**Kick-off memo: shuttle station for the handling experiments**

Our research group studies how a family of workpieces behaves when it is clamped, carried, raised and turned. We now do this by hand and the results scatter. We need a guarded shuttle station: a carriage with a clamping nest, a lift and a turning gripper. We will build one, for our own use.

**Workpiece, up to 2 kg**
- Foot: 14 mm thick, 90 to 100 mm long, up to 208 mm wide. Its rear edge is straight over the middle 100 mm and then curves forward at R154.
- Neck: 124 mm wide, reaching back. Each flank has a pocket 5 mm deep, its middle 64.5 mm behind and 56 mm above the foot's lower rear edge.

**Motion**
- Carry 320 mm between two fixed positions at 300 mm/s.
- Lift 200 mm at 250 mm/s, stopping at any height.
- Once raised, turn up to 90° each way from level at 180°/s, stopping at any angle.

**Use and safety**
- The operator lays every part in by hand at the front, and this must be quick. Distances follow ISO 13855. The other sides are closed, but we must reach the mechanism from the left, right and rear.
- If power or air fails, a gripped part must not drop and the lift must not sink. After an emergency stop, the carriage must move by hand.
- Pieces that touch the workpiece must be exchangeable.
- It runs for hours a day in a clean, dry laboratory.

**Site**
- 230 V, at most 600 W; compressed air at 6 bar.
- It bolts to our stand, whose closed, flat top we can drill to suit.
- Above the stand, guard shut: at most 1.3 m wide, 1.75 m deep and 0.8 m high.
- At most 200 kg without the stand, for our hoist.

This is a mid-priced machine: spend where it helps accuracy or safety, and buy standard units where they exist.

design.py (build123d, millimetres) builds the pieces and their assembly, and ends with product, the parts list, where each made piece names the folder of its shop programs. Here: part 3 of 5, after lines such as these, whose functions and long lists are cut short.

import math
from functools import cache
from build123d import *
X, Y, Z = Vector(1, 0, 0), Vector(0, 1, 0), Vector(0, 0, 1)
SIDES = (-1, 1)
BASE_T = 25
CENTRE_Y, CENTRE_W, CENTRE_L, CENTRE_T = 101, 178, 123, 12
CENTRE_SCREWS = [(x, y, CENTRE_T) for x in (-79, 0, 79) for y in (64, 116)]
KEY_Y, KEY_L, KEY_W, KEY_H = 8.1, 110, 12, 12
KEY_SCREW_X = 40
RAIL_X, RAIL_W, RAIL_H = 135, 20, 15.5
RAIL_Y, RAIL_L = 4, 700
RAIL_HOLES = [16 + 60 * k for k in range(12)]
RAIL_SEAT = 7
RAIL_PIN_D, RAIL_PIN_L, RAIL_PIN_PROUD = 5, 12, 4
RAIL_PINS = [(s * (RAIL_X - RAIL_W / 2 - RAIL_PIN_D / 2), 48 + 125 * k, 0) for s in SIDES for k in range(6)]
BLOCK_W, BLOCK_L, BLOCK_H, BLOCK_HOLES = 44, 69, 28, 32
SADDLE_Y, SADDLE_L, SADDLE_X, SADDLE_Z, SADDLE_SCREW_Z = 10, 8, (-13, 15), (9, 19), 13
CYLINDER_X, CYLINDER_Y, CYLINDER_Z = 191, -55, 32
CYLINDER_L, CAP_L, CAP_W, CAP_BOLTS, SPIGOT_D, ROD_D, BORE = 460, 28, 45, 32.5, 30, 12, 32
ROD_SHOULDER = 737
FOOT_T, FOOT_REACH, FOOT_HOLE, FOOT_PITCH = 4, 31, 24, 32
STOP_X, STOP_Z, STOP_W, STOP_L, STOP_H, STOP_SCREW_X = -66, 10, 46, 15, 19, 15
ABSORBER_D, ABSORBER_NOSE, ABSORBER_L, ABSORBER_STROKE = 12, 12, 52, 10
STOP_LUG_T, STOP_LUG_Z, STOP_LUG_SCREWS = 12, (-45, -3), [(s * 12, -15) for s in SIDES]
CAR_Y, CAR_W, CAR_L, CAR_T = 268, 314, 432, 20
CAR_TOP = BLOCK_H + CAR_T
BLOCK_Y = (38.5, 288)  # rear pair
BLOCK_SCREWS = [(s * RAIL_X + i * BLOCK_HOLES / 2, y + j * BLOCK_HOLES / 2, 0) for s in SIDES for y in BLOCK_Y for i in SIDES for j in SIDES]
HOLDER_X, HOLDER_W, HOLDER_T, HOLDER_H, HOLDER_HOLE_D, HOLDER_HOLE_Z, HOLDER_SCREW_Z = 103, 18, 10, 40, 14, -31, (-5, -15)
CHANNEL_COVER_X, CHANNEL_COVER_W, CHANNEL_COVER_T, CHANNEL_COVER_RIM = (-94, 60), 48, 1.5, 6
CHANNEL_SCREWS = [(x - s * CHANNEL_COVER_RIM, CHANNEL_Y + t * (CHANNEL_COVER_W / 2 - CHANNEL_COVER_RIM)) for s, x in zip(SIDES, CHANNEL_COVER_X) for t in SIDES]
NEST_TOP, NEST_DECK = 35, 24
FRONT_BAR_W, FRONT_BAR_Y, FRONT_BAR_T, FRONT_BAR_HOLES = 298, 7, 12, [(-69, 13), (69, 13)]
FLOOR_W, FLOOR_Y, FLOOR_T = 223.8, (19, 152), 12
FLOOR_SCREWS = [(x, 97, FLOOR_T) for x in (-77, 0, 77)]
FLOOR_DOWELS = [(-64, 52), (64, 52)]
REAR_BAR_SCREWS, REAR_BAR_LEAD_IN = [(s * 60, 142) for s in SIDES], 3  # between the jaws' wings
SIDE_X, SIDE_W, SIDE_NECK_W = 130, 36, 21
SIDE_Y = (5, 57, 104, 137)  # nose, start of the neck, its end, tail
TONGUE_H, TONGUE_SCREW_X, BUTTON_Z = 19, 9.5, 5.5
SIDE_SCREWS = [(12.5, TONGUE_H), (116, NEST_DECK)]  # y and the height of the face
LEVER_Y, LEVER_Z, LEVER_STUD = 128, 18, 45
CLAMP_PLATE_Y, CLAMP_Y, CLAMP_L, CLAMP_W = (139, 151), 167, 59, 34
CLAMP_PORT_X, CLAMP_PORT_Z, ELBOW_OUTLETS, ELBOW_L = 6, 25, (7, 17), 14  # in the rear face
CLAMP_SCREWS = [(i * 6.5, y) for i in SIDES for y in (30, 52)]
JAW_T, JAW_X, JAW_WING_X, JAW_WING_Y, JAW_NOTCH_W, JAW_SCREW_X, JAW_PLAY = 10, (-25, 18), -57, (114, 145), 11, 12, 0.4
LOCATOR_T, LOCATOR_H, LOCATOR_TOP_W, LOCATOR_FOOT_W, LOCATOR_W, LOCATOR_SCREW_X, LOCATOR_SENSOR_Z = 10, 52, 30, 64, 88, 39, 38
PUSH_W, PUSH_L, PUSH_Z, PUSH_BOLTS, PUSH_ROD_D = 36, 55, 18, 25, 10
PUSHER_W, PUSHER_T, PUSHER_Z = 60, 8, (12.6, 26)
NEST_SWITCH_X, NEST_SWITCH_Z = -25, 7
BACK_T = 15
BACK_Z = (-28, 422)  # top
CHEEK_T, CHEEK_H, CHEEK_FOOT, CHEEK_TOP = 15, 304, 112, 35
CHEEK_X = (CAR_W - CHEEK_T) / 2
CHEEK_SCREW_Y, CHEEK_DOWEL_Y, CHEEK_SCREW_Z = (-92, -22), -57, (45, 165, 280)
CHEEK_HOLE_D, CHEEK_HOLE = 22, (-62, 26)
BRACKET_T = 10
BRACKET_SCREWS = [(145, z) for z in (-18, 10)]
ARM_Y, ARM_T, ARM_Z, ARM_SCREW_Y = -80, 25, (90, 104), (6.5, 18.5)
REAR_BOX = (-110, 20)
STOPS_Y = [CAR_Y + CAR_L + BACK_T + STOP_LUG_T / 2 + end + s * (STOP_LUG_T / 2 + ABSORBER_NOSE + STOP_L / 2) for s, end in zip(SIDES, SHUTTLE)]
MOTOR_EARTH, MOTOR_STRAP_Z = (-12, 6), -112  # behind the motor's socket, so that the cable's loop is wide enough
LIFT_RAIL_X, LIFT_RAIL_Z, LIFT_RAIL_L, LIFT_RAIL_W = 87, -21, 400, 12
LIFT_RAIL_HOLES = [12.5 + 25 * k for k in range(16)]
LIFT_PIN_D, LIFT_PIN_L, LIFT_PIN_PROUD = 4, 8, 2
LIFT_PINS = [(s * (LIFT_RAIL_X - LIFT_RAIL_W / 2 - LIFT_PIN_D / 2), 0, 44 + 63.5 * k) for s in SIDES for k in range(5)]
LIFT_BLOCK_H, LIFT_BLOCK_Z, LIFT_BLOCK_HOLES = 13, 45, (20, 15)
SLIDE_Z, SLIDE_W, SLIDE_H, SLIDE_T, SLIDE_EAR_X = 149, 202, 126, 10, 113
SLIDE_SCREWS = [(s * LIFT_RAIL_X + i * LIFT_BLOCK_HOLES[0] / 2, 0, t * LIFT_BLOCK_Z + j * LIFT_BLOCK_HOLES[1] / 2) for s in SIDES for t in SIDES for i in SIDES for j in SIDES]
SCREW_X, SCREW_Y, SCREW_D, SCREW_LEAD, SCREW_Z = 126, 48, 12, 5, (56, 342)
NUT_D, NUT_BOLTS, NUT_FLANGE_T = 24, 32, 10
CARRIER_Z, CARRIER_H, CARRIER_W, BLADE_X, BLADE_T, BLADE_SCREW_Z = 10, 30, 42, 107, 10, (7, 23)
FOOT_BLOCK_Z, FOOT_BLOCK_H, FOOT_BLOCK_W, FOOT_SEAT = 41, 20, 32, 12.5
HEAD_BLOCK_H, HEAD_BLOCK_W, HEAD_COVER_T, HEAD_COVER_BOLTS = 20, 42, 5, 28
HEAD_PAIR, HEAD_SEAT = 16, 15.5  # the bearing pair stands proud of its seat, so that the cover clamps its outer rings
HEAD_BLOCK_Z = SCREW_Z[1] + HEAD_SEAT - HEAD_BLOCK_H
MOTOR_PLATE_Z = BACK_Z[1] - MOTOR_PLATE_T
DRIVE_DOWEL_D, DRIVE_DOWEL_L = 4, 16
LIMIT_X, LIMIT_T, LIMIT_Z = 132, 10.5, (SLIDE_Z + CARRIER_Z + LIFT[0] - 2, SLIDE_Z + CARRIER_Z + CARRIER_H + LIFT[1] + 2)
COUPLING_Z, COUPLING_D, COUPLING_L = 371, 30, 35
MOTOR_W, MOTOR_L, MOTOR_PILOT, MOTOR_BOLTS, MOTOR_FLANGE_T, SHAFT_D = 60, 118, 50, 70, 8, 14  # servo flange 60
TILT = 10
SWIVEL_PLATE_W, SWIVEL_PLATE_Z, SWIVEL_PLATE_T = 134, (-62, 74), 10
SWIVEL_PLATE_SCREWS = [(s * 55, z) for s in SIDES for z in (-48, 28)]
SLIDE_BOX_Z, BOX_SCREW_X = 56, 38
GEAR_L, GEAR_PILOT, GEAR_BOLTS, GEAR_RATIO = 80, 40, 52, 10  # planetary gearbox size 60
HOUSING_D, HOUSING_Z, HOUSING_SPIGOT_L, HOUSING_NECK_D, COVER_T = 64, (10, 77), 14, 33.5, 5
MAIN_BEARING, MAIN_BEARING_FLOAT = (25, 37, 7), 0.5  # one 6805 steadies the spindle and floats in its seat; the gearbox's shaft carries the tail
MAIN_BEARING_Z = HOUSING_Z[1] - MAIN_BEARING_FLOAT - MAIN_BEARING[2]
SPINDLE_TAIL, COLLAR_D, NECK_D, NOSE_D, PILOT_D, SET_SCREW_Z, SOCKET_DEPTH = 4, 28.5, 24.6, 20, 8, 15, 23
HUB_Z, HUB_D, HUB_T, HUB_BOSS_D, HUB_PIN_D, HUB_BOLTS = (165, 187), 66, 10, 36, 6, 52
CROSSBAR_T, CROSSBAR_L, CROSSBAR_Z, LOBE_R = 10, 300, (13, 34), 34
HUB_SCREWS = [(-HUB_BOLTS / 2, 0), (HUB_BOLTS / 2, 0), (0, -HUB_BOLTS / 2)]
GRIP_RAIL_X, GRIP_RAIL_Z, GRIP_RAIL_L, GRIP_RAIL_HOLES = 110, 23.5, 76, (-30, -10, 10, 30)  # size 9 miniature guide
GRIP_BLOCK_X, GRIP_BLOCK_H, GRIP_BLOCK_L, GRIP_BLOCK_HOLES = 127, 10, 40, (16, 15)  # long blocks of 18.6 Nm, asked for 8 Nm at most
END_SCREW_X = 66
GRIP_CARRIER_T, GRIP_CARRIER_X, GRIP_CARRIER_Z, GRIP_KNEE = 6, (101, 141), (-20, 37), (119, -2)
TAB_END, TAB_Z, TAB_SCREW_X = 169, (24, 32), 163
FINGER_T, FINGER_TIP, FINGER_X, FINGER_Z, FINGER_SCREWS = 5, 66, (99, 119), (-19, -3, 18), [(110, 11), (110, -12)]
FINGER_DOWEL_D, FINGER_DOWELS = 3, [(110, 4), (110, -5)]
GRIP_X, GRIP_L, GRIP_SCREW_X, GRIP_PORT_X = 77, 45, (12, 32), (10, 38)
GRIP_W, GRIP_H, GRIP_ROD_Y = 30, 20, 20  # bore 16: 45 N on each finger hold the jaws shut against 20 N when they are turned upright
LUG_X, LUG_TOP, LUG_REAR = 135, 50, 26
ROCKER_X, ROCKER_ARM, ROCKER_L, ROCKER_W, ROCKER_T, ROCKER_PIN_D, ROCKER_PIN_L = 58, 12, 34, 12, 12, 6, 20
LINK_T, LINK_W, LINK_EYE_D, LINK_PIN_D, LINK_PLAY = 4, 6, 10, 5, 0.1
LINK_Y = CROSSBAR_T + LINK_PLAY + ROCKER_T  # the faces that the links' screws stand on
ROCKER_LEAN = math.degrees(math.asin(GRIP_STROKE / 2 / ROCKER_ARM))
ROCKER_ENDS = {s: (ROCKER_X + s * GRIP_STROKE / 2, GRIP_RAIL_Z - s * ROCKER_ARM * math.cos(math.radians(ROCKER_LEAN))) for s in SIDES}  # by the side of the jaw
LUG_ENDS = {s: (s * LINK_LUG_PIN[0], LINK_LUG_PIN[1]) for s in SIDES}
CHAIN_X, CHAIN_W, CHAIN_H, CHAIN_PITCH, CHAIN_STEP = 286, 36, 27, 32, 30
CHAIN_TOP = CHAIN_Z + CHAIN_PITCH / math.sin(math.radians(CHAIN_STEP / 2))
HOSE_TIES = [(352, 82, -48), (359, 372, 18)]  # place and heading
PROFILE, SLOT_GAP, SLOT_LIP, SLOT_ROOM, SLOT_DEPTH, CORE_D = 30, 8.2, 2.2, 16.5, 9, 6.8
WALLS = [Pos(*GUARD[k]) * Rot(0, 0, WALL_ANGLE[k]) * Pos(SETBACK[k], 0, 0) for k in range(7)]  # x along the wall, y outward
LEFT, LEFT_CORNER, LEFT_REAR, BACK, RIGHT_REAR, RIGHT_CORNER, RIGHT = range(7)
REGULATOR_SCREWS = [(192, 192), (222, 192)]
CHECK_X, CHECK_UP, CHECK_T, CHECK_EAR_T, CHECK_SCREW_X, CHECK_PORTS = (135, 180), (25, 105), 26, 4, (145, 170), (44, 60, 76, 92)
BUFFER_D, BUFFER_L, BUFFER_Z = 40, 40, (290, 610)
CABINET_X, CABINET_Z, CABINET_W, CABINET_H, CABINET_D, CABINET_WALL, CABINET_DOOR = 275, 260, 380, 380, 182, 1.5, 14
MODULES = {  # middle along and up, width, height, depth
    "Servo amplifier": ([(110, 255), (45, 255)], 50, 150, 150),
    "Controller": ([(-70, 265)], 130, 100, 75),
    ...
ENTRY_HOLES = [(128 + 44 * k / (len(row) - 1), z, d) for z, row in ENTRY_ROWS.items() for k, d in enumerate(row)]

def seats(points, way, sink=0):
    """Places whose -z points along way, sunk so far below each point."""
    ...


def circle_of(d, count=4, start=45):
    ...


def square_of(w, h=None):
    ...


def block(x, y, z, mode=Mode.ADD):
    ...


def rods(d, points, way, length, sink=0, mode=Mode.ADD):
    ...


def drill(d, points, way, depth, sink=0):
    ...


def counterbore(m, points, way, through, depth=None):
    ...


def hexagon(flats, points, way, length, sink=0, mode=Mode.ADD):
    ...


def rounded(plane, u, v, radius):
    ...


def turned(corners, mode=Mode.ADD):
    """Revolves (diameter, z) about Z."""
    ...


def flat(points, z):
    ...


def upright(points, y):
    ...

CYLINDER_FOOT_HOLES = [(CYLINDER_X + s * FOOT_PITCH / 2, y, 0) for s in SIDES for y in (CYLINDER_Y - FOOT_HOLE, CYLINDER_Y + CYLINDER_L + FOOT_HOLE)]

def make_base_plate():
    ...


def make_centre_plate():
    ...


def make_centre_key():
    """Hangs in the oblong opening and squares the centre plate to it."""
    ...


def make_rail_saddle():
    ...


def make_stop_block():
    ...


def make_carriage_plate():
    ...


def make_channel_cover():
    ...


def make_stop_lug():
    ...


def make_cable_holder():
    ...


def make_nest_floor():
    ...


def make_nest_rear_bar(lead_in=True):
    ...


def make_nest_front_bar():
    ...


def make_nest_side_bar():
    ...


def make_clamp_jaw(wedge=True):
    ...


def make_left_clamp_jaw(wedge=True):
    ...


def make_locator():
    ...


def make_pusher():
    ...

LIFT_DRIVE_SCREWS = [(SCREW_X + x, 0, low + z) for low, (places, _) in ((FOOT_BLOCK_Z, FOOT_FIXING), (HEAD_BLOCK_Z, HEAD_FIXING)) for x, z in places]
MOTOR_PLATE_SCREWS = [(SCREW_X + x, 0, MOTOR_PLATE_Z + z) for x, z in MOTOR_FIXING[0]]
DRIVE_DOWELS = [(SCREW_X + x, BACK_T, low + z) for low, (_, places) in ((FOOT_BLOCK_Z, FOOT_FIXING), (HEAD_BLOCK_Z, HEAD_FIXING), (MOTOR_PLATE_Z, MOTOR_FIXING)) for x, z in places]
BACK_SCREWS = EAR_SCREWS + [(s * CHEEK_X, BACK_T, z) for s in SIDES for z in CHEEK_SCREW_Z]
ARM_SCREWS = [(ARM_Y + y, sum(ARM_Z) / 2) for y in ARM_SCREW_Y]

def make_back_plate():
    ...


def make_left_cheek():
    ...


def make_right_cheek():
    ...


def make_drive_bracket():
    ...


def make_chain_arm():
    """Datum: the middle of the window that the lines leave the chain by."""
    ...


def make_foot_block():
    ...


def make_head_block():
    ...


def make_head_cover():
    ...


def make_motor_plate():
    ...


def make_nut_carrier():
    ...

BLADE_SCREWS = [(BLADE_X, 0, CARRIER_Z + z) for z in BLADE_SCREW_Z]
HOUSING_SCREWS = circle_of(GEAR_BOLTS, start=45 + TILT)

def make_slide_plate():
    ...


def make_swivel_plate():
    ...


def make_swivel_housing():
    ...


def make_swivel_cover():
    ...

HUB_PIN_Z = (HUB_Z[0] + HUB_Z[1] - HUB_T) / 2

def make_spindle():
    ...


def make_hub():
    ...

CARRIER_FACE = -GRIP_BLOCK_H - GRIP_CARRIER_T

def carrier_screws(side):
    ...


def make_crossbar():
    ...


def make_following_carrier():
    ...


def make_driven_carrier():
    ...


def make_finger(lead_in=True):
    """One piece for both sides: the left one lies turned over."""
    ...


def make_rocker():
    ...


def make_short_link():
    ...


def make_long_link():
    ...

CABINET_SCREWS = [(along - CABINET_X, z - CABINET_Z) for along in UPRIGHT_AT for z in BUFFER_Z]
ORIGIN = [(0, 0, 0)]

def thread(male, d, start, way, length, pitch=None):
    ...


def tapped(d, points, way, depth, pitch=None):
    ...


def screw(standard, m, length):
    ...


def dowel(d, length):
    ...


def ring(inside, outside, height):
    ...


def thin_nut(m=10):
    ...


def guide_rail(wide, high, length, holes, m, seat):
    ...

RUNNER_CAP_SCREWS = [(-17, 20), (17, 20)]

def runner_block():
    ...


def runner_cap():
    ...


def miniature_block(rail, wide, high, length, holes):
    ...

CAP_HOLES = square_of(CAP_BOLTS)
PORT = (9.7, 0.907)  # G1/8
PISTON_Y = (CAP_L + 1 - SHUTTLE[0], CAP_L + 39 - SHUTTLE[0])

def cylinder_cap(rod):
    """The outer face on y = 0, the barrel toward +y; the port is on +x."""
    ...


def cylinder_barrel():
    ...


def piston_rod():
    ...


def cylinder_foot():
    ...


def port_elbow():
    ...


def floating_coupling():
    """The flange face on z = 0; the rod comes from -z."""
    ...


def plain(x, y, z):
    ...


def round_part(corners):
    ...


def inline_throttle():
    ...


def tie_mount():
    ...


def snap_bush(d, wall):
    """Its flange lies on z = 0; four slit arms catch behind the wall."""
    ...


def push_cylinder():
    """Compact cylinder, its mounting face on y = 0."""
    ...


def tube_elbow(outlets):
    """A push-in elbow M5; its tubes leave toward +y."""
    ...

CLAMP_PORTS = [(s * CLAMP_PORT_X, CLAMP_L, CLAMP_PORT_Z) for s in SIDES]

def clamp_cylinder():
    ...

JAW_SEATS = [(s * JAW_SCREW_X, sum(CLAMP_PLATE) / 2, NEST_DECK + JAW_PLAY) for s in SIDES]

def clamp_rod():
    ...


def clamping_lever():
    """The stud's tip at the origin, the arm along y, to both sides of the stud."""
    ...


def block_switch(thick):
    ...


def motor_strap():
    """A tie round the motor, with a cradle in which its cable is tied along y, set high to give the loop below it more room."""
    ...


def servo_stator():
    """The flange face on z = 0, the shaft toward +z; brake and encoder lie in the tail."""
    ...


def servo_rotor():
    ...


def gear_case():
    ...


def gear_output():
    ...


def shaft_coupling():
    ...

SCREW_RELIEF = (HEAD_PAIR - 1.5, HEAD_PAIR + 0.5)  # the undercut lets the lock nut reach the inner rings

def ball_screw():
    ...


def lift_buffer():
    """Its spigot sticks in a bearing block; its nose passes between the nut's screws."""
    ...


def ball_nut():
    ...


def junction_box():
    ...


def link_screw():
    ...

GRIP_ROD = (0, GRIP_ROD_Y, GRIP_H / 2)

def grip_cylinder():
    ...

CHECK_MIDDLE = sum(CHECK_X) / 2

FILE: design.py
def check_block():
    (left, _), (low, top) = CHECK_X, CHECK_UP
    with BuildPart() as checks:
        block(CHECK_X, CHECK_UP, (-CHECK_T, 0))
        block(CHECK_X, (5, low), (-CHECK_EAR_T, 0))
        block((CHECK_MIDDLE - 9, CHECK_MIDDLE + 9), (top - 45, top - 10), (-CHECK_T - 18, -CHECK_T))  # pilot valve
        drill(5.5, [(x, PROFILE / 2, 0) for x in CHECK_SCREW_X], -Z, CHECK_EAR_T)
        drill(8, [(left, up, -CHECK_T / 2) for up in CHECK_PORTS], X, 14)
        drill(4, [(CHECK_MIDDLE, top, -CHECK_T / 2)], -Y, 9)  # release port
    return checks.part


REGULATOR_X = sum(x for x, _ in REGULATOR_SCREWS) / 2
DUMP_X = (-63, -37)  # two dump valves in series


def regulator():
    with BuildPart() as unit:
        block(50, (140, 200), (-10, 0))
        block(50, (140, 190), (-58, -10))
        block((-75, -25), (143, 182), (-52, -15))
        for x in DUMP_X:
            block((x - 12, x + 12), (140, 185), (-55, -12))
        rods(40, [(0, 140, -34)], -Y, 85)
        rods(36, [(0, 165, -58)], -Z, 14)
        drill(5, [(x - REGULATOR_X, z, 0) for x, z in REGULATOR_SCREWS], -Z, 9)
        drill(8, [(0, 190, -34)], -Y, 14)
    return unit.part


CABINET_LOCKS = [(s * (CABINET_W / 2 - 12), CABINET_H / 2) for s in SIDES]
CABINET_ENTRY = ((120, 180), (-75, -12))
GLAND_D, GLAND = 20, (-90, 0, -30)
VENT_Z, VENT_UP, VENT_W = -93, 98, 92
OUTLET_UP, MAIN_SWITCH, MAIN_SWITCH_D = 290, (-CABINET_W / 2, 100, -110), 22
CABINET_EARTH, DOOR_EARTH, EARTH_BOSS = (0, CABINET_WALL, -140), (60, 60, CABINET_WALL - CABINET_DOOR), 10


def enclosure():
    """The back wall's outside on z = 0, the door toward -z, y up."""
    wall = CABINET_WALL
    with BuildPart() as box:
        block(CABINET_W, (0, CABINET_H), (-CABINET_D, 0))
        block(CABINET_W - 2 * wall, (wall, CABINET_H - wall), (-CABINET_D, -wall), Mode.SUBTRACT)
        for x, y in CABINET_LOCKS:
            block((x - 11, x + 11), (y - 10, y + 10), (-CABINET_D, 12 - CABINET_D))
        drill(6, flat(CABINET_LOCKS, -CABINET_D), Z, 12)
        drill(6.6, flat(CABINET_SCREWS, 0), -Z, wall)
        block(CABINET_ENTRY[0], (0, wall), CABINET_ENTRY[1], Mode.SUBTRACT)
        drill(GLAND_D + 0.4, [GLAND], Y, wall)
        for s, up in zip(SIDES, (OUTLET_UP, VENT_UP)):
            block((s * (CABINET_W / 2 - wall), s * CABINET_W / 2), (up - 38, up + 38), (VENT_Z - 38, VENT_Z + 38), Mode.SUBTRACT)
        drill(MAIN_SWITCH_D + 0.4, [MAIN_SWITCH], X, wall)
        rods(12, [CABINET_EARTH], Y, EARTH_BOSS)
        drill(5, [CABINET_EARTH], Y, EARTH_BOSS)
    return box.part


def entry_plate():
    """Rubber that grips each cable, buttoned into the cabinet's floor."""
    (left, right), (front, rear) = CABINET_ENTRY
    with BuildPart() as plate:
        for lip, y in ((4, (-4, 0)), (0, (0, CABINET_WALL)), (1.5, (CABINET_WALL, 4))):
            block((left - lip, right + lip), y, (front - lip, rear + lip))
        for x, z, d in ENTRY_HOLES:
            drill(d, [(x, -4, z)], Y, 8)
    return plate.part


def main_switch_handle():
    with BuildPart() as knob:
        turned([(0, -9), (MAIN_SWITCH_D, -9), (MAIN_SWITCH_D, 0), (64, 0), (64, 4), (50, 6), (50, 14), (0, 14)])
        extrude(rounded(Plane.XY.offset(14), 10, 50, 5), 14)
    return knob.part


def main_switch():
    with BuildPart() as switch:
        block(48, 48, (-40, 0))
        drill(MAIN_SWITCH_D, ORIGIN, -Z, 9)
    return switch.part


def cable_gland():
    with BuildPart() as gland:
        turned([(0, 9), (GLAND_D, 9), (GLAND_D, -8), (22, -8), (22, -22), (16, -27), (0, -27)])
        hexagon(24, ORIGIN, -Z, 5)
        drill(9, [(0, 0, 9)], -Z, 36)
    return gland.part


def ring_terminal():
    with BuildPart() as terminal:
        rods(10, ORIGIN, Z, 1)
        block(5, (0, 9), (0, 1))
        rods(5.6, [(0, 8, 2.8)], Y, 10)
        drill(5.3, ORIGIN, Z, 1)
        drill(4, [(0, 8, 2.8)], Y, 10)
    return terminal.part


def enclosure_door():
    with BuildPart() as door:
        block(CABINET_W - 2, (1, CABINET_H - 1), (-CABINET_DOOR, 0))
        block(CABINET_W - 5, (2.5, CABINET_H - 2.5), (CABINET_WALL - CABINET_DOOR, 0), Mode.SUBTRACT)
        rods(18, flat(CABINET_LOCKS, 0), -Z, CABINET_DOOR)
        counterbore(6, flat(CABINET_LOCKS, -CABINET_DOOR), Z, CABINET_DOOR)
        rods(12, [DOOR_EARTH], Z, EARTH_BOSS)
        drill(5, [DOOR_EARTH], Z, EARTH_BOSS)
    return door.part


def filter_vent():
    with BuildPart() as vent:
        extrude(rounded(Plane.XY, VENT_W, VENT_W, 7), 7)
        block(76, 76, (-12, 0))
        for k in range(-4, 5):
            block(76, (8 * k - 1.5, 8 * k + 1.5), (4, 7), Mode.SUBTRACT)
    return vent.part


def module(name):
    _, wide, high, deep = MODULES[name]
    with BuildPart() as case:
        block(wide, high, (-deep, 0))
        block(min(wide, 24), high + 24, (-3.5, 0))
        drill(4.5, [(0, s * (high / 2 + 6), 0) for s in SIDES], -Z, 3.5)
    return case.part


# Where the sub-assemblies stand

TABLE = Pos(0, 0, BASE_T)
CARRIAGE = TABLE * Pos(0, CAR_Y, CAR_TOP)
UPRIGHT = CARRIAGE * Pos(0, CAR_L, 0)
LIFT_AXIS = UPRIGHT * Pos(SCREW_X, SCREW_Y, 0)
SLIDE = UPRIGHT * Pos(0, -LIFT_BLOCK_H - SLIDE_T, SLIDE_Z)
FORWARD, REARWARD = Rot(90, 0, 0), Rot(-90, 0, 0)  # turn z to -y, and to +y
AXLE = SLIDE * Rot(0, -TILT, 0) * FORWARD
GRIPPER = SLIDE * Rot(0, -TILT, 0) * Pos(0, -HUB_Z[1] - CROSSBAR_T, 0)
CYLINDER = TABLE * Pos(CYLINDER_X, CYLINDER_Y, CYLINDER_Z)
WALL = [TABLE * place for place in WALLS]
VALVES = WALL[RIGHT_CORNER] * Pos(0, PROFILE, 0) * FORWARD
CABINET = WALL[RIGHT_REAR] * Pos(CABINET_X, 2 * PROFILE + BUFFER_L, CABINET_Z) * FORWARD
WALL_NAMES = ["Left", "Left corner", "Left rear", "Back", "Right rear", "Right corner", "Right"]

if __name__ == "__main__":
    parts = {}

    def listed(name, body, shape, places, spec):
        places = [places] if isinstance(places, Location) else list(places)
        parts[name] = {"shape": shape, "places": places, "bodies": [body] * len(places) if isinstance(body, str) else body, "spec": spec}

    def made(name, body, shape, places, material, finish, **more):
        listed(name, body, shape, places, {"folder": name.lower().replace(" ", "_"), "material": material, "finish": finish, **more})

    def bought(name, body, shape, places, sold_as, finish=None, material=None, **more):
        listed(name, body, shape, places, {"bought": sold_as, **({"finish": finish, "material": material} if finish else {}), **more})

    def screws(name, body, m, length, places, standard="ISO4762"):
        listed(name, body, screw(standard, m, length), places, {"bought": f"{standard} M{m}x{length}", "finish": "zinc steel"})

    def on(frame, points, way, sink=0):
        return [frame * place for place in seats(points, way, sink)]

    def copies(name):
        return [place * parts[name]["shape"] for place in parts[name]["places"]]

    def each(*names):
        """The names of all copies of these pieces; a copy's own name stands for itself."""
        return [c for n in names for c in ([f"{n}-{k + 1}" for k in range(len(parts[n]["places"]))] if n in parts else [n])]

    def place_of(copy):
        name, _, number = copy.rpartition("-")
        return parts[name]["places"][int(number) - 1]

    def point(frame, x=0, y=0, z=0):
        return [round(v, 3) for v in (frame * Pos(x, y, z)).position]

    def heading(frame, way):
        return [round(v, 6) for v in (frame * Pos(way)).position - frame.position]

    ALU, PROFILE_ALU, STEEL, STAINLESS, BRONZE = "aluminium 6061-T6", "aluminium 6063-T6", "steel C45", "stainless steel 304", "phosphor bronze"
    BRIGHT, BLACK, BLACKENED = "aluminium", "#242326 anodised aluminium", "blackened steel"

    # Base and shuttle guides
    made("Base plate", "frame", make_base_plate(), TABLE, ALU, BRIGHT)
    bought("Rail pin", "frame", dowel(RAIL_PIN_D, RAIL_PIN_L), [TABLE * Pos(x, y, RAIL_PIN_PROUD - RAIL_PIN_L) for x, y, _ in RAIL_PINS], "ISO2338 5x12")
    guide = "profile rail guide size 20 x 700 with two ball runner blocks"
    runners = [TABLE * Pos(s * RAIL_X, CAR_Y + y, 0) for s in SIDES for y in BLOCK_Y]
    bought("Rail", "frame", guide_rail(RAIL_W, RAIL_H, RAIL_L, RAIL_HOLES, 5, RAIL_SEAT), [TABLE * Pos(s * RAIL_X, RAIL_Y, 0) for s in SIDES], guide, "steel", "bearing steel 100Cr6", grams=1450)
    bought("Runner block", "carriage", runner_block(), runners, guide, "steel", "bearing steel 100Cr6", grams=220,
           threads=tapped(5, flat(square_of(BLOCK_HOLES), BLOCK_H), -Z, 8) + [t for s in SIDES for t in tapped(3, upright(RUNNER_CAP_SCREWS, s * 24), -s * Y, 5)])
    bought("Runner cap", "carriage", runner_cap(), [p * Rot(0, 0, a) for p in runners for a in (0, 180)], guide, "black plastic", "acetal (POM)", grams=12,
           threads=[thread(True, 3, p, -Y, 4) for p in upright(RUNNER_CAP_SCREWS, 24)])
    screws("Rail screw", "frame", 5, 16, on(TABLE, [(s * RAIL_X, RAIL_Y + y, RAIL_SEAT) for s in SIDES for y in RAIL_HOLES], -Z))
    saddles = [TABLE * Pos(s * RAIL_X, SADDLE_Y, 0) * Rot(0, 0, a) for s, a in zip(SIDES, (180, 0))]
    made("Rail saddle", "frame", make_rail_saddle(), saddles, STEEL, "zinc steel")
    screws("Saddle screw", "frame", 3, 6, [q for p in saddles for q in on(p, [(RAIL_W / 2 + 6, 0, SADDLE_SCREW_Z)], -X)])
    centre = TABLE * Pos(0, CENTRE_Y, 0)
    made("Centre plate", "frame", make_centre_plate(), centre, ALU, BRIGHT)
    made("Centre key", "frame", make_centre_key(), centre * Pos(0, KEY_Y + KEY_W / 2, 0), ALU, BRIGHT)
    screws("Centre screw", "frame", 5, 16, on(centre, CENTRE_SCREWS, -Z, 5.5))
    screws("Key screw", "frame", 5, 16, on(centre, [(s * KEY_SCREW_X, KEY_Y + KEY_W / 2, CENTRE_T) for s in SIDES], -Z, 5.5))

    # End stops
    stops = [TABLE * Pos(STOP_X, y, 0) * Rot(0, 0, a) for y, a in zip(STOPS_Y, (0, 180))]
    noses = [p * Pos(0, STOP_L / 2 + ABSORBER_NOSE, STOP_Z) * REARWARD for p in stops]
    made("Stop block", "frame", make_stop_block(), stops, STEEL, BLACKENED)
    screws("Stop screw", "frame", 6, 25, [q for p in stops for q in on(p, [(s * STOP_SCREW_X, 0, STOP_H) for s in SIDES], -Z, 6.5)])
    absorber = "hydraulic shock absorber M12x1, stroke 10, 9 J, with stop collar and return spring"
    shell = [(8.2, 0), (ABSORBER_D, 0), (ABSORBER_D, -ABSORBER_L), (0, -ABSORBER_L), (0, -42), (6.1, -42), (6.1, -26), (3.1, -26), (3.1, -4), (8.2, -4)]
    plunger = [(0, ABSORBER_STROKE), (8, ABSORBER_STROKE), (8, 6.5), (3, 6.5), (3, -26), (6, -26), (6, -31), (0, -31)]
    bought("Absorber", "frame", round_part(shell), noses, absorber, BLACKENED, STEEL, grams=30, threads=[thread(True, ABSORBER_D, (0, 0, 0), -Z, ABSORBER_L, 1)])
    bought("Absorber plunger", ["front plunger", "rear plunger"], round_part(plunger), noses, absorber, "chrome", STEEL, grams=4)
    bought("Absorber nut", "frame", thin_nut(ABSORBER_D), [p * Pos(0, 0, -ABSORBER_NOSE - STOP_L) * Rot(180, 0, 0) for p in noses], "shock absorber lock nut M12x1, 14 across flats", BLACKENED, STEEL,
           threads=tapped(ABSORBER_D, ORIGIN, Z, 4, 1))

    # Shuttle cylinder
    cylinder = "profile air cylinder ISO 15552, 32 x 366, double acting, cushioned, magnetic piston, 10 bar"
    ends = [CYLINDER, CYLINDER * Pos(0, CYLINDER_L, 0) * Rot(180, 0, 0)]
    feet = [CYLINDER, CYLINDER * Pos(0, CYLINDER_L, 0) * Rot(0, 0, 180)]
    rod = CYLINDER * REARWARD
    cap_threads = tapped(6, upright(CAP_HOLES, 0), Y, 16) + tapped(PORT[0], [(CAP_W / 2, CAP_L / 2, 0)], -X, 8, PORT[1])
    bought("Cylinder cap", "frame", cylinder_cap(False), ends[0], cylinder, "#aaa69e paint", "aluminium A380", grams=120, threads=cap_threads)
    bought("Cylinder head", "frame", cylinder_cap(True), ends[1], cylinder, "#aaa69e paint", "aluminium A380", grams=130, threads=cap_threads)
    bought("Cylinder barrel", "frame", cylinder_barrel(), CYLINDER * Pos(0, CAP_L, 0), cylinder, BRIGHT, PROFILE_ALU, grams=850)
    bought("Rod bush", "frame", ring(ROD_D + 0.06, 16, 20), rod * Pos(0, 0, CYLINDER_L - 8), cylinder, "bronze", "phosphor bronze", grams=14)
    bought("Rod seal", "frame", ring(ROD_D, 20, 6), rod * Pos(0, 0, CYLINDER_L + 12), cylinder, "#1f7a55 plastic", "TPU", grams=2)
    bought("Piston rod", "carriage", piston_rod(), rod, cylinder, "chrome", STAINLESS, grams=480, threads=[thread(True, 10, (0, 0, ROD_SHOULDER), Z, 22, 1.25)])
    bought("Piston seal", "carriage", ring(24, BORE, 5), [rod * Pos(0, 0, z) for z in (PISTON_Y[0] + 3, PISTON_Y[1] - 8)], cylinder, "black rubber", "rubber NBR", grams=2)
    bought("Piston magnet", "carriage", ring(24, 29, 10), rod * Pos(0, 0, PISTON_Y[0] + 18), cylinder, "dark grey plastic", "PA6", grams=9)
    bought("Wear strip", "carriage", ring(29, BORE - 0.06, 10), rod * Pos(0, 0, PISTON_Y[0] + 18), cylinder, "white plastic", "acetal (POM)", grams=2)
    bought("Cylinder foot", "frame", cylinder_foot(), feet, "foot mounting ISO 15552 MS1, size 32", "zinc steel", "mild steel S235", grams=70)
    screws("Cap screw", "frame", 6, 16, [q for p in feet for q in on(p, upright([h for h in CAP_HOLES if h[1] < 0], -FOOT_T), Y)])
    screws("Foot screw", "frame", 6, 16, on(TABLE, CYLINDER_FOOT_HOLES, -Z, -FOOT_T))
    bought("Port elbow", "frame", port_elbow(), [p * Pos(CAP_W / 2, CAP_L / 2, 0) * Rot(0, 90, 0) for p in ends], "push-in elbow G1/8 for 8 mm tube", "nickel", "brass C360", grams=22,
           threads=[thread(True, PORT[0], (0, 0, 0), -Z, 6, PORT[1])])
    bought("Reed switch", "frame", plain(5, 30, (0, 5.5)), [CYLINDER * Pos(7, y, 17.5) for y in (58, 376)], "slot reed switch 24 V with slot clamp and twin lead", "dark grey plastic", "PA6", grams=8)
    bracket = UPRIGHT * Pos(CYLINDER_X, BACK_T, 0)
    flange = bracket * Pos(0, 0, CYLINDER_Z - CAR_TOP) * REARWARD
    bought("Floating coupling", "carriage", floating_coupling(), flange, "floating rod coupling M10x1.25", "steel", STEEL, grams=130,
           threads=[thread(True, 10, (0, 0, 0), Z, 20, 1.25), thread(False, 10, (0, 0, -28), Z, 20, 1.25)])
    bought("Rod nut", "carriage", thin_nut(), [flange * Pos(0, 0, z) for z in (-33, BRACKET_T)], "ISO4035 M10x1.25")
    throttles = [TABLE * Pos(x, y, 8.5) * Rot(0, 0, a) for x, y, a in ((392, 238, 5), (372, 305, 9))]
    throttle_name = "inline meter-out flow control valve for 8 mm tube, with a start-up orifice of 0.04 l/(s bar) in its inflow that opens fully at 2.5 bar"
    bought("Throttle", "frame", inline_throttle(), throttles, throttle_name, "#d2d2cc plastic", "PBT-GF30", grams=35)
    hose_ties = [TABLE * Pos(x, y, 0) * Rot(0, 0, a) for x, y, a in HOSE_TIES]
    bought("Tie mount", "frame", tie_mount(), hose_ties, "self-adhesive cable tie mount 28 x 28 with tie", "#dcdcc8 plastic", "PA6", grams=3)

    # Carriage and upright
    made("Carriage plate", "carriage", make_carriage_plate(), CARRIAGE, ALU, "#9b9a94 anodised aluminium")
    screws("Block screw", "carriage", 5, 20, on(CARRIAGE, BLOCK_SCREWS, -Z, 6))
    underside = CARRIAGE * Pos(0, 0, -CAR_T)
    made("Channel cover", "carriage", make_channel_cover(), underside, ALU, BRIGHT)
    screws("Channel screw", "carriage", 4, 8, on(underside, flat(CHANNEL_SCREWS, -CHANNEL_COVER_T), Z), "ISO7380")
    lug = UPRIGHT * Pos(STOP_X, BACK_T, 0)
    made("Stop lug", "carriage", make_stop_lug(), lug, STEEL, BLACKENED)
    screws("Lug screw", "carriage", 6, 20, on(lug, upright(STOP_LUG_SCREWS, STOP_LUG_T), -Y))
    made("Left cheek", "carriage", make_left_cheek(), UPRIGHT * Pos(-CHEEK_X, 0, 0), ALU, BRIGHT)
    made("Right cheek", "carriage", make_right_cheek(), UPRIGHT * Pos(CHEEK_X, 0, 0), ALU, BRIGHT)
    bought("Cheek dowel", "carriage", dowel(6, 20), [UPRIGHT * Pos(s * CHEEK_X, CHEEK_DOWEL_Y, -10) for s in SIDES], "ISO2338 6x20")
    screws("Cheek screw", "carriage", 6, 25, on(UPRIGHT, [(s * CHEEK_X, y, -CAR_T) for s in SIDES for y in CHEEK_SCREW_Y], Z, 6.5))
    made("Back plate", "carriage", make_back_plate(), UPRIGHT, ALU, "#a2a3a2 anodised aluminium")
    screws("Back screw", "carriage", 6, 20, on(UPRIGHT, BACK_SCREWS, -Y, 6.5))
    made("Drive bracket", "carriage", make_drive_bracket(), bracket, STEEL, BLACKENED)
    screws("Bracket screw", "carriage", 6, 20, on(UPRIGHT, upright(BRACKET_SCREWS, BACK_T + BRACKET_T), -Y))
    arm = TABLE * Pos(CHAIN_X, CAR_Y + CAR_L + ARM_Y, CHAIN_TOP)
    made("Chain arm", "carriage", make_chain_arm(), arm, ALU, BRIGHT)
    screws("Arm screw", "carriage", 5, 20, on(UPRIGHT, [(CHEEK_X - CHEEK_T / 2, y, z) for y, z in ARM_SCREWS], X, 5.5))
    made("Cable holder", "carriage", make_cable_holder(), CARRIAGE * Pos(HOLDER_X, 0, 0), ALU, BRIGHT)
    bought("Holder bush", "carriage", snap_bush(HOLDER_HOLE_D, HOLDER_T), CARRIAGE * Pos(HOLDER_X, -HOLDER_T, HOLDER_HOLE_Z) * FORWARD, "snap-in cable bush 14 x 10", "white plastic", "PA6", grams=1)
    bought("Cheek bush", "carriage", snap_bush(CHEEK_HOLE_D, CHEEK_T), on(UPRIGHT, [(CHEEK_X - CHEEK_T / 2, *CHEEK_HOLE)], X), "snap-in cable bush 22 x 15", "white plastic", "PA6", grams=2)
    screws("Holder screw", "carriage", 4, 16, on(CARRIAGE, [(HOLDER_X, -HOLDER_T, z) for z in HOLDER_SCREW_Z], Y, 4))
    boxes = [UPRIGHT * Pos(REAR_BOX[0], BACK_T, REAR_BOX[1]) * REARWARD, SLIDE * Pos(0, -SWIVEL_PLATE_T, SLIDE_BOX_Z) * FORWARD]
    bought("Junction box", ["carriage", "slide"], junction_box(), boxes, "sensor junction box 8 x M8, 24 V", "black plastic", "PBT-GF30", grams=70)
    screws("Box screw", ["carriage"] * 2 + ["slide"] * 2, 4, 16, [q for p in boxes for q in on(p, [(s * BOX_SCREW_X, 0, 8) for s in SIDES], -Z)])

    # Nest
    made("Nest floor", "carriage", make_nest_floor(), CARRIAGE, ALU, "#6f6c66 anodised aluminium")
    bought("Floor dowel", "carriage", dowel(5, 16), [CARRIAGE * Pos(x, y, -8) for x, y in FLOOR_DOWELS], "ISO2338 5x16")
    screws("Floor screw", "carriage", 5, 20, on(CARRIAGE, FLOOR_SCREWS, -Z), "ISO10642")
    made("Nest rear bar", "carriage", make_nest_rear_bar(), CARRIAGE, ALU, BLACK)
    screws("Rear bar screw", "carriage", 5, 16, on(CARRIAGE, flat(REAR_BAR_SCREWS, NEST_DECK), -Z, 5.5))
    sides = [CARRIAGE * Pos(s * SIDE_X, 0, 0) for s in SIDES]
    made("Nest side bar", "carriage", make_nest_side_bar(), sides, ALU, BRIGHT)
    screws("Side bar nose screw", "carriage", 4, 25, [q for p in sides for q in on(p, [(0, *SIDE_SCREWS[0])], -Z, 4.5)])
    screws("Side bar tail screw", "carriage", 4, 30, [q for p in sides for q in on(p, [(0, *SIDE_SCREWS[1])], -Z, 4.5)])

    bought("Rest button", "carriage", round_part([(0, -3), (3.4, -3), (4, -2.7), (4, 0), (10, 0), (10, 4), (7, 5.5), (0, 5.5)]), [p * Pos(0, SIDE_Y[0], BUTTON_Z) * FORWARD for p in sides],
           "press-in rest button 10 x 4", "steel", STEEL, grams=3)
    front_bar = CARRIAGE * Pos(0, FRONT_BAR_Y, 0)
    made("Nest front bar", "carriage", make_nest_front_bar(), front_bar, ALU, BLACK)
    screws("Front bar screw", "carriage", 4, 25, on(front_bar, [(s * SIDE_X + i * TONGUE_SCREW_X, FRONT_BAR_T / 2, NEST_TOP) for s in SIDES for i in SIDES], -Z), "ISO10642")
    locator = CARRIAGE * Pos(0, FLOOR_Y[1], 0)
    made("Locator", "carriage", make_locator(), locator, ALU, BLACK)
    screws("Locator screw", "carriage", 4, 35, on(locator, [(s * LOCATOR_SCREW_X, LOCATOR_T / 2, NEST_DECK) for s in SIDES], -Z))
    bought("Part sensor", "carriage", round_part([(0, 0), (5, 0), (5, 28), (0, 28)]), locator * Pos(0, -1, LOCATOR_SENSOR_Z) * REARWARD, "diffuse light sensor M5, 24 V", "chrome", STAINLESS, grams=6,
           threads=[thread(True, 5, (0, 0, 0), Z, 22, 0.5)])
    bought("Sensor nut", "carriage", thin_nut(5), locator * Pos(0, LOCATOR_T, LOCATOR_SENSOR_Z) * REARWARD, "sensor lock nut M5x0.5", "chrome", STAINLESS, threads=tapped(5, ORIGIN, Z, 2.5, 0.5))
    nest_switch = front_bar * Pos(NEST_SWITCH_X, 0, NEST_SWITCH_Z)
    bought("Nest switch", "carriage", block_switch(7), nest_switch, "block proximity switch 24 V", "#b8b8b4 plastic", "PBT-GF30", grams=5)
    screws("Nest switch screw", "carriage", 3, 10, on(nest_switch, [(0, -4, 0)], Y))
    lever, lever_name = CARRIAGE * Pos(-FLOOR_W / 2, LEVER_Y, LEVER_Z), "adjustable clamping lever M5 x 45"
    bought("Clamping lever", "carriage", clamping_lever(), lever, lever_name, "zinc steel", STEEL, grams=45, threads=[thread(True, 5, (0, 0, 0), -X, LEVER_STUD)])
    bought("Lever grip", "carriage", round_part([(0, 0), (15, 0), (15, 12), (12, 14), (12, 54), (9, 57), (0, 57)]), lever * Pos(-LEVER_STUD - 8, -30, 0) * FORWARD, lever_name, "#55514e plastic", "PA6", grams=9)

    push, push_name = front_bar * Pos(0, 0, PUSH_Z), "compact air cylinder 20 x 15, double acting, with reed switch"
    push_end = FRONT_BAR_T + 0.5
    bought("Push cylinder", "carriage", push_cylinder(), push, push_name, "#d4d4cc anodised aluminium", PROFILE_ALU, grams=110, threads=tapped(5, [(PUSH_W / 2, y, 0) for y in (-12, -44)], -X, 5))
    bought("Push rod", "pusher", round_part([(0, -47), (19.9, -47), (19.9, -33), (PUSH_ROD_D, -33), (PUSH_ROD_D, push_end), (4, push_end), (4, push_end - 11), (0, push_end - 11)]), push * REARWARD, push_name,
           "chrome", STAINLESS, grams=35, threads=tapped(4, [(0, 0, push_end)], -Z, 11))
    screws("Push screw", "carriage", 4, 60, on(push, upright(square_of(PUSH_BOLTS), -PUSH_L), Y, 4.5))
    made("Pusher", "pusher", make_pusher(), push * Pos(0, push_end, 0), ALU, BLACK)
    screws("Pusher screw", "pusher", 4, 16, on(push, [(0, push_end + PUSHER_T, 0)], -Y), "ISO10642")
    clamps, clamp_name, jaws = [p * Pos(0, CLAMP_Y, 0) for p in sides], "guided air cylinder 12 x 15 with ball bushings, double acting, with reed switch", ["left jaw", "right jaw"]
    bought("Clamp cylinder", "carriage", clamp_cylinder(), clamps, clamp_name, "#dcdcd8 anodised aluminium", PROFILE_ALU, grams=140, threads=tapped(5, CLAMP_PORTS, -Y, 4.5))
    bought("Clamp rod", jaws, clamp_rod(), clamps, clamp_name, "steel", STAINLESS, grams=65, threads=tapped(3, JAW_SEATS, -Z, 8))
    clamp_ports, elbow_stud = [[p * Pos(port) * REARWARD for port in CLAMP_PORTS] for p in clamps], [thread(True, 5, (0, 0, 0), -Z, 3.5)]
    bought("Clamp elbow", "carriage", tube_elbow(ELBOW_OUTLETS[:1]), clamp_ports[0], "push-in elbow M5 for 4 mm tube", "#deded2 plastic", "PBT-GF30", grams=3, threads=elbow_stud)
    bought("Branch elbow", "carriage", tube_elbow(ELBOW_OUTLETS), clamp_ports[1], "push-in branch elbow M5 for two 4 mm tubes", "#deded2 plastic", "PBT-GF30", grams=5, threads=elbow_stud)
    screws("Clamp screw", "carriage", 4, 40, [q for p in clamps for q in on(p, flat(CLAMP_SCREWS, CLAMP_W), -Z, 4.5)])
    for name, jaw, shape, side in zip(("Left clamp jaw", "Clamp jaw"), jaws, (make_left_clamp_jaw(), make_clamp_jaw()), sides):
        made(name, jaw, shape, side * Pos(0, 0, NEST_DECK + JAW_PLAY), ALU, BRIGHT)
    screws("Jaw screw", [j for j in jaws for _ in SIDES], 3, 16, [q for p in clamps for q in on(p, JAW_SEATS, -Z, -JAW_T)])

    # Lift
    lift_guide = "miniature rail guide size 12 x 400 with two ball blocks"
    lift_rails = [UPRIGHT * Pos(s * LIFT_RAIL_X, 0, LIFT_RAIL_Z) * FORWARD for s in SIDES]
    bought("Lift rail pin", "carriage", dowel(LIFT_PIN_D, LIFT_PIN_L), on(UPRIGHT, LIFT_PINS, Y, LIFT_PIN_L - LIFT_PIN_PROUD), "ISO2338 4x8")
    bought("Lift rail", "carriage", guide_rail(LIFT_RAIL_W, 8, LIFT_RAIL_L, LIFT_RAIL_HOLES, 3, 3.5), lift_rails, lift_guide, "#66625c steel", "stainless steel 420", grams=260)
    bought("Lift block", "slide", miniature_block((LIFT_RAIL_W, 8), 27, LIFT_BLOCK_H, 35, LIFT_BLOCK_HOLES), [p * Pos(0, SLIDE_Z - LIFT_RAIL_Z + t * LIFT_BLOCK_Z, 0) for p in lift_rails for t in SIDES], lift_guide,
           "steel", "stainless steel 420", grams=34, threads=tapped(3, flat(square_of(*LIFT_BLOCK_HOLES), LIFT_BLOCK_H), -Z, 4.5))
    screws("Lift rail screw", "carriage", 3, 10, [q for p in lift_rails for q in on(p, [(0, y, 3.5) for y in LIFT_RAIL_HOLES], -Z)])
    carrier = LIFT_AXIS * Pos(0, 0, SLIDE_Z + CARRIER_Z)
    ball_screw_name = "ball screw 12 x 5 with flange nut and machined ends"
    bought("Ball screw", "lift screw", ball_screw(), LIFT_AXIS, ball_screw_name, "steel", "bearing steel 100Cr6", grams=270, threads=[thread(True, 10, (0, 0, SCREW_Z[1] + SCREW_RELIEF[1]), Z, 9.5, 1)])
    bought("Ball nut", "slide", ball_nut(), carrier, ball_screw_name, "steel", "bearing steel 100Cr6", grams=130)
    made("Nut carrier", "slide", make_nut_carrier(), carrier, ALU, BRIGHT)
    screws("Nut screw", "slide", 4, 20, on(carrier, flat(circle_of(NUT_BOLTS), -NUT_FLANGE_T), Z))
    made("Foot block", "carriage", make_foot_block(), LIFT_AXIS * Pos(0, 0, FOOT_BLOCK_Z), ALU, BRIGHT)
    foot_bearing = LIFT_AXIS * Pos(0, 0, SCREW_Z[0] - 7)
    bought("Foot bearing inner", "lift screw", ring(8, 12.5, 7), foot_bearing, "BEARING 608")
    bought("Foot bearing outer", "carriage", ring(13, 22, 7), foot_bearing, "BEARING 608")
    made("Head block", "carriage", make_head_block(), LIFT_AXIS * Pos(0, 0, HEAD_BLOCK_Z), ALU, BRIGHT)
    head_bearings, head_name = [LIFT_AXIS * Pos(0, 0, SCREW_Z[1] + z) for z in (0, HEAD_PAIR / 2)], "sealed angular contact ball bearing 7000, 10 x 26 x 8, matched back to back with light preload"
    bought("Head bearing inner", "lift screw", ring(10, 15.1, HEAD_PAIR / 2), head_bearings, head_name, "steel", "bearing steel 100Cr6", grams=6)
    bought("Head bearing outer", "carriage", ring(15.6, 26, HEAD_PAIR / 2), head_bearings, head_name, "steel", "bearing steel 100Cr6", grams=13)
    bought("Lift buffer", "carriage", lift_buffer(), [LIFT_AXIS * Pos(0, 0, FOOT_BLOCK_Z + FOOT_BLOCK_H), LIFT_AXIS * Pos(0, 0, HEAD_BLOCK_Z) * Rot(180, 0, 0)],
           "polyurethane stop ring 30 x 14 for a ball screw of 12", "#c89028 rubber", "TPU", grams=7)
    limits = [UPRIGHT * Pos(LIMIT_X, BACK_T, z) * Rot(0, 0, 180) for z in LIMIT_Z]
    bought("Limit switch", "carriage", block_switch(LIMIT_T), limits, "block proximity switch 24 V, normally closed, range 4", "#b8b8b4 plastic", "PBT-GF30", grams=7)
    screws("Limit switch screw", "carriage", 3, 16, [q for p in limits for q in on(p, [(0, -LIMIT_T, 0)], Y, 3)])
    bought("Drive dowel", "carriage", dowel(DRIVE_DOWEL_D, DRIVE_DOWEL_L), on(UPRIGHT, DRIVE_DOWELS, -Y, DRIVE_DOWEL_L / 2), "ISO2338 4x16")
    head_cover = LIFT_AXIS * Pos(0, 0, SCREW_Z[1] + HEAD_PAIR)
    made("Head cover", "carriage", make_head_cover(), head_cover, ALU, BRIGHT)
    screws("Head cover screw", "carriage", 3, 10, on(head_cover, flat(square_of(HEAD_COVER_BOLTS), HEAD_COVER_T), -Z))
    bought("Shaft nut", "lift screw", round_part([(10, 0), (14.5, 0), (14.5, 1), (17, 1), (17, 8), (10, 8)]), head_cover, "precision shaft lock nut M10x1", BLACKENED, STEEL, grams=9, threads=tapped(10, ORIGIN, Z, 8, 1))
    screws("Lift drive screw", "carriage", 5, 20, on(UPRIGHT, LIFT_DRIVE_SCREWS, Y, 5.5))
    bought("Shaft coupling", "lift screw", shaft_coupling(), LIFT_AXIS * Pos(0, 0, COUPLING_Z), "bellows clamp coupling 30 x 35, bores 8 and 14, 5 Nm", BRIGHT, ALU, grams=45)
    made("Motor plate", "carriage", make_motor_plate(), LIFT_AXIS * Pos(0, 0, MOTOR_PLATE_Z), ALU, BRIGHT)
    screws("Motor plate screw", "carriage", 5, 20, on(UPRIGHT, MOTOR_PLATE_SCREWS, Y, 5.5))
    gear = SLIDE * Pos(0, SLIDE_T, 0) * FORWARD
    motors, motor_name = [LIFT_AXIS * Pos(0, 0, BACK_Z[1]) * Rot(0, 180, 0), gear * Pos(0, 0, -GEAR_L)], "AC servo motor flange 60, 230 V 200 W, 0.64 Nm, 3000 rpm, with holding brake and absolute encoder"
    bought("Servo stator", ["carriage", "slide"], servo_stator(), motors, motor_name, "black paint", "aluminium A380", grams=1000)
    bought("Servo rotor", ["lift screw", "swivel rotor"], servo_rotor(), motors, motor_name, "steel", STEEL, grams=350)
    screws("Motor screw", ["carriage"] * 4 + ["slide"] * 4, 5, 20, [q for p in motors for q in on(p, flat(circle_of(MOTOR_BOLTS), -MOTOR_FLANGE_T), Z)])
    strap = motors[1] * Pos(0, 0, MOTOR_STRAP_Z)
    bought("Motor strap", "slide", motor_strap(), strap, "cable tie with a clamping cradle for a cable of 8", "black plastic", "PA6", grams=4)

    # Slide and swivel
    made("Slide plate", "slide", make_slide_plate(), SLIDE, ALU, BRIGHT)
    screws("Slide screw", "slide", 3, 10, on(SLIDE, SLIDE_SCREWS, Y, 3.5))
    screws("Blade screw", "slide", 4, 20, on(SLIDE, BLADE_SCREWS, Y))
    gear_name = "planetary gearbox size 60, 10:1, 15 Nm, with clamp hub"
    bought("Gear case", "slide", gear_case(), gear, gear_name, BLACKENED, STEEL, grams=620, threads=tapped(5, flat(circle_of(GEAR_BOLTS), 0), -Z, 10) + tapped(5, flat(circle_of(MOTOR_BOLTS), -GEAR_L), Z, 14))
    bought("Gear input", "swivel rotor", round_part([(0, -25), (6.5, -25), (6.5, -44), (29.8, -44), (29.8, -74), (SHAFT_D, -74), (SHAFT_D, -49), (0, -49)]), gear, gear_name, "steel", STEEL, grams=80)
    bought("Gear output", "gripper", gear_output(), AXLE * Pos(0, 0, -SLIDE_T), gear_name, "steel", STEEL, grams=220)
    screws("Gear screw", "slide", 5, 12, on(SLIDE, upright(circle_of(GEAR_BOLTS), 0), Y, 5.5))
    made("Swivel plate", "slide", make_swivel_plate(), SLIDE, ALU, BLACK)
    screws("Swivel plate screw", "slide", 5, 18, on(SLIDE, upright(SWIVEL_PLATE_SCREWS, -SWIVEL_PLATE_T), Y))
    made("Swivel housing", "slide", make_swivel_housing(), AXLE, ALU, BLACK)
    screws("Housing screw", "slide", 5, 16, on(SLIDE, upright(HOUSING_SCREWS, 0), -Y, 5.5))
    main_bearing = AXLE * Pos(0, 0, MAIN_BEARING_Z)
    bought("Main bearing inner", "gripper", ring(MAIN_BEARING[0], 28.8, MAIN_BEARING[2]), main_bearing, "BEARING 6805")
    bought("Main bearing outer", "slide", ring(29.3, *MAIN_BEARING[1:]), main_bearing, "BEARING 6805")
    made("Swivel cover", "slide", make_swivel_cover(), AXLE * Pos(0, 0, HOUSING_Z[1]), ALU, "#7d7f80 anodised aluminium")
    screws("Cover screw", "slide", 4, 12, on(AXLE, flat(circle_of(GEAR_BOLTS), HOUSING_Z[1] + COVER_T), -Z))
    made("Spindle", "gripper", make_spindle(), AXLE, STEEL, "steel")
    screws("Spindle set screw", "gripper", 5, 6, on(AXLE, [(0, SHAFT_D / 2 + 6, SET_SCREW_Z)], -Y), "ISO4026")
    made("Hub", "gripper", make_hub(), AXLE, ALU, BRIGHT)
    bought("Hub pin", "gripper", ring(3.6, HUB_PIN_D + 0.04, 32), AXLE * Pos(0, 16, HUB_PIN_Z) * FORWARD, "slotted spring pin ISO 8752, 6 x 32", BLACKENED, "spring steel")
    screws("Hub screw", "gripper", 5, 18, on(AXLE, flat(HUB_SCREWS, HUB_Z[1] - HUB_T), Z))

    # Gripper
    made("Crossbar", "gripper", make_crossbar(), GRIPPER, ALU, "#b4b4b0 anodised aluminium")
    grip_guide, fingers = "miniature rail guide size 9 x 76 with one long ball block", ["left finger", "finger"]
    grip_rails = [GRIPPER * Pos(s * GRIP_RAIL_X, 0, GRIP_RAIL_Z) * FORWARD * Rot(0, 0, -90 * s) for s in SIDES]
    bought("Grip rail", "gripper", guide_rail(9, 6.5, GRIP_RAIL_L, [GRIP_RAIL_L / 2 + y for y in GRIP_RAIL_HOLES], 3, 3), [p * Pos(0, -GRIP_RAIL_L / 2, 0) for p in grip_rails], grip_guide, "steel", "stainless steel 420", grams=29)
    bought("Grip block", fingers, miniature_block((9, 6.5), 20, GRIP_BLOCK_H, GRIP_BLOCK_L, GRIP_BLOCK_HOLES[::-1]), [p * Pos(0, GRIP_BLOCK_X - GRIP_RAIL_X, 0) for p in grip_rails], grip_guide, "steel", "stainless steel 420", grams=26,
           threads=tapped(3, flat(square_of(*GRIP_BLOCK_HOLES[::-1]), GRIP_BLOCK_H), -Z, 4.5))
    screws("Grip rail screw", "gripper", 3, 10, [q for p in grip_rails for q in on(p, [(0, y, 3) for y in GRIP_RAIL_HOLES], -Z)])
    screws("End screw", "gripper", 4, 8, on(GRIPPER, [(s * END_SCREW_X, 0, GRIP_RAIL_Z) for s in SIDES], Y))
    made("Following carrier", fingers[0], make_following_carrier(), GRIPPER, ALU, "#b9b2a6 anodised aluminium")
    made("Driven carrier", fingers[1], make_driven_carrier(), GRIPPER, ALU, "#b9b2a6 anodised aluminium")
    screws("Carrier screw", [f for f in fingers for _ in range(4)], 3, 6, on(GRIPPER, carrier_screws(-1) + carrier_screws(1), Y, 3))
    screws("Tab screw", fingers, 3, 6, on(GRIPPER, [(s * TAB_SCREW_X, CARRIER_FACE, sum(TAB_Z) / 2) for s in SIDES], Y))
    made("Finger", fingers, make_finger(), [GRIPPER * Pos(0, CARRIER_FACE - FINGER_T / 2, 0) * Rot(0, 0, a) for a in (180, 0)], STEEL, "#6b645c steel")
    screws("Finger screw", [f for f in fingers for _ in SIDES], 4, 10, on(GRIPPER, [(s * x, CARRIER_FACE - FINGER_T, z) for s in SIDES for x, z in FINGER_SCREWS], Y))
    bought("Finger dowel", [f for f in fingers for _ in SIDES], dowel(FINGER_DOWEL_D, 10), on(GRIPPER, [(s * x, -GRIP_BLOCK_H - 1.5, z) for s in SIDES for x, z in FINGER_DOWELS], Y), "ISO2338 3x10")
    pivot, grip_links = GRIPPER * Pos(ROCKER_X, CROSSBAR_T + LINK_PLAY, GRIP_RAIL_Z), {1: "short link", -1: "long link"}
    made("Rocker", "rocker", make_rocker(), pivot * Rot(0, 90 - ROCKER_LEAN, 0) * REARWARD, BRONZE, "bronze")
    pin_corners = [(0, -ROCKER_PIN_L), (ROCKER_PIN_D - 1, -ROCKER_PIN_L), (ROCKER_PIN_D, 0.5 - ROCKER_PIN_L), (ROCKER_PIN_D, 0), (9, 0), (9, 2), (0, 2)]
    bought("Rocker pin", "gripper", round_part(pin_corners), pivot * Pos(0, ROCKER_T + LINK_PLAY, 0) * REARWARD, "hardened headed dowel pin 6 m6 x 20", "steel", "bearing steel 100Cr6", grams=5)
    for s, shape in ((1, make_short_link()), (-1, make_long_link())):
        start, end = (Vector(x, LINK_Y + LINK_PLAY, z) for x, z in (ROCKER_ENDS[s], LUG_ENDS[s]))
        made(grip_links[s].capitalize(), grip_links[s], shape, GRIPPER * Plane(start, x_dir=end - start, z_dir=Y).location, BRONZE, "bronze")
    link_pins = {s: on(GRIPPER, upright([ROCKER_ENDS[s], LUG_ENDS[s]], LINK_Y), -Y) for s in grip_links}
    bought("Link screw", ["rocker", fingers[1], "rocker", fingers[0]], link_screw(), link_pins[1] + link_pins[-1], "shoulder screw 5 x 4.2, M4 x 5", "steel", "alloy steel 42CrMo4", grams=2,
           threads=[thread(True, 4, (0, 0, 0), -Z, 5)])
    grip, grip_name = GRIPPER * Pos(GRIP_X, 0, CROSSBAR_Z[1]), "free-mount air cylinder 16 x 10, double acting, with reed switches"
    grip_ports, grip_end = [(x, GRIP_ROD_Y, GRIP_H) for x in GRIP_PORT_X], GRIP_CARRIER_X[1] + 4 - GRIP_X
    bought("Grip cylinder", "gripper", grip_cylinder(), grip, grip_name, "#dcdcd8 anodised aluminium", PROFILE_ALU, grams=70, threads=tapped(5, grip_ports, -Z, 4))
    bought("Grip rod", "finger", round_part([(0, 25), (15.9, 25), (15.9, 33), (6, 33), (6, grip_end - 15), (5, grip_end - 15), (5, grip_end), (0, grip_end)]), grip * Pos(GRIP_ROD) * Rot(0, 90, 0), grip_name,
           "chrome", STAINLESS, grams=14, threads=[thread(True, 5, (0, 0, grip_end), -Z, 15)])
    bought("Grip rod nut", "finger", thin_nut(5), [grip * Pos(GRIP_ROD) * Rot(0, 90, 0) * Pos(0, 0, x - GRIP_X) for x in (LUG_X - 2.5, GRIP_CARRIER_X[1])], "ISO4035 M5")
    screws("Grip screw", "gripper", 4, 25, on(grip, [(x, CROSSBAR_T / 2, GRIP_H) for x in GRIP_SCREW_X], -Z, 4.5))
    elbows = [push * Pos(PUSH_W / 2, y, 0) * Rot(0, 90, 0) * Rot(0, 0, a) for y, a in ((-12, -150), (-44, -90))]
    grip_elbows = [grip * Pos(p) * Rot(0, 0, a) for p, a in zip(grip_ports, (90, 55))]
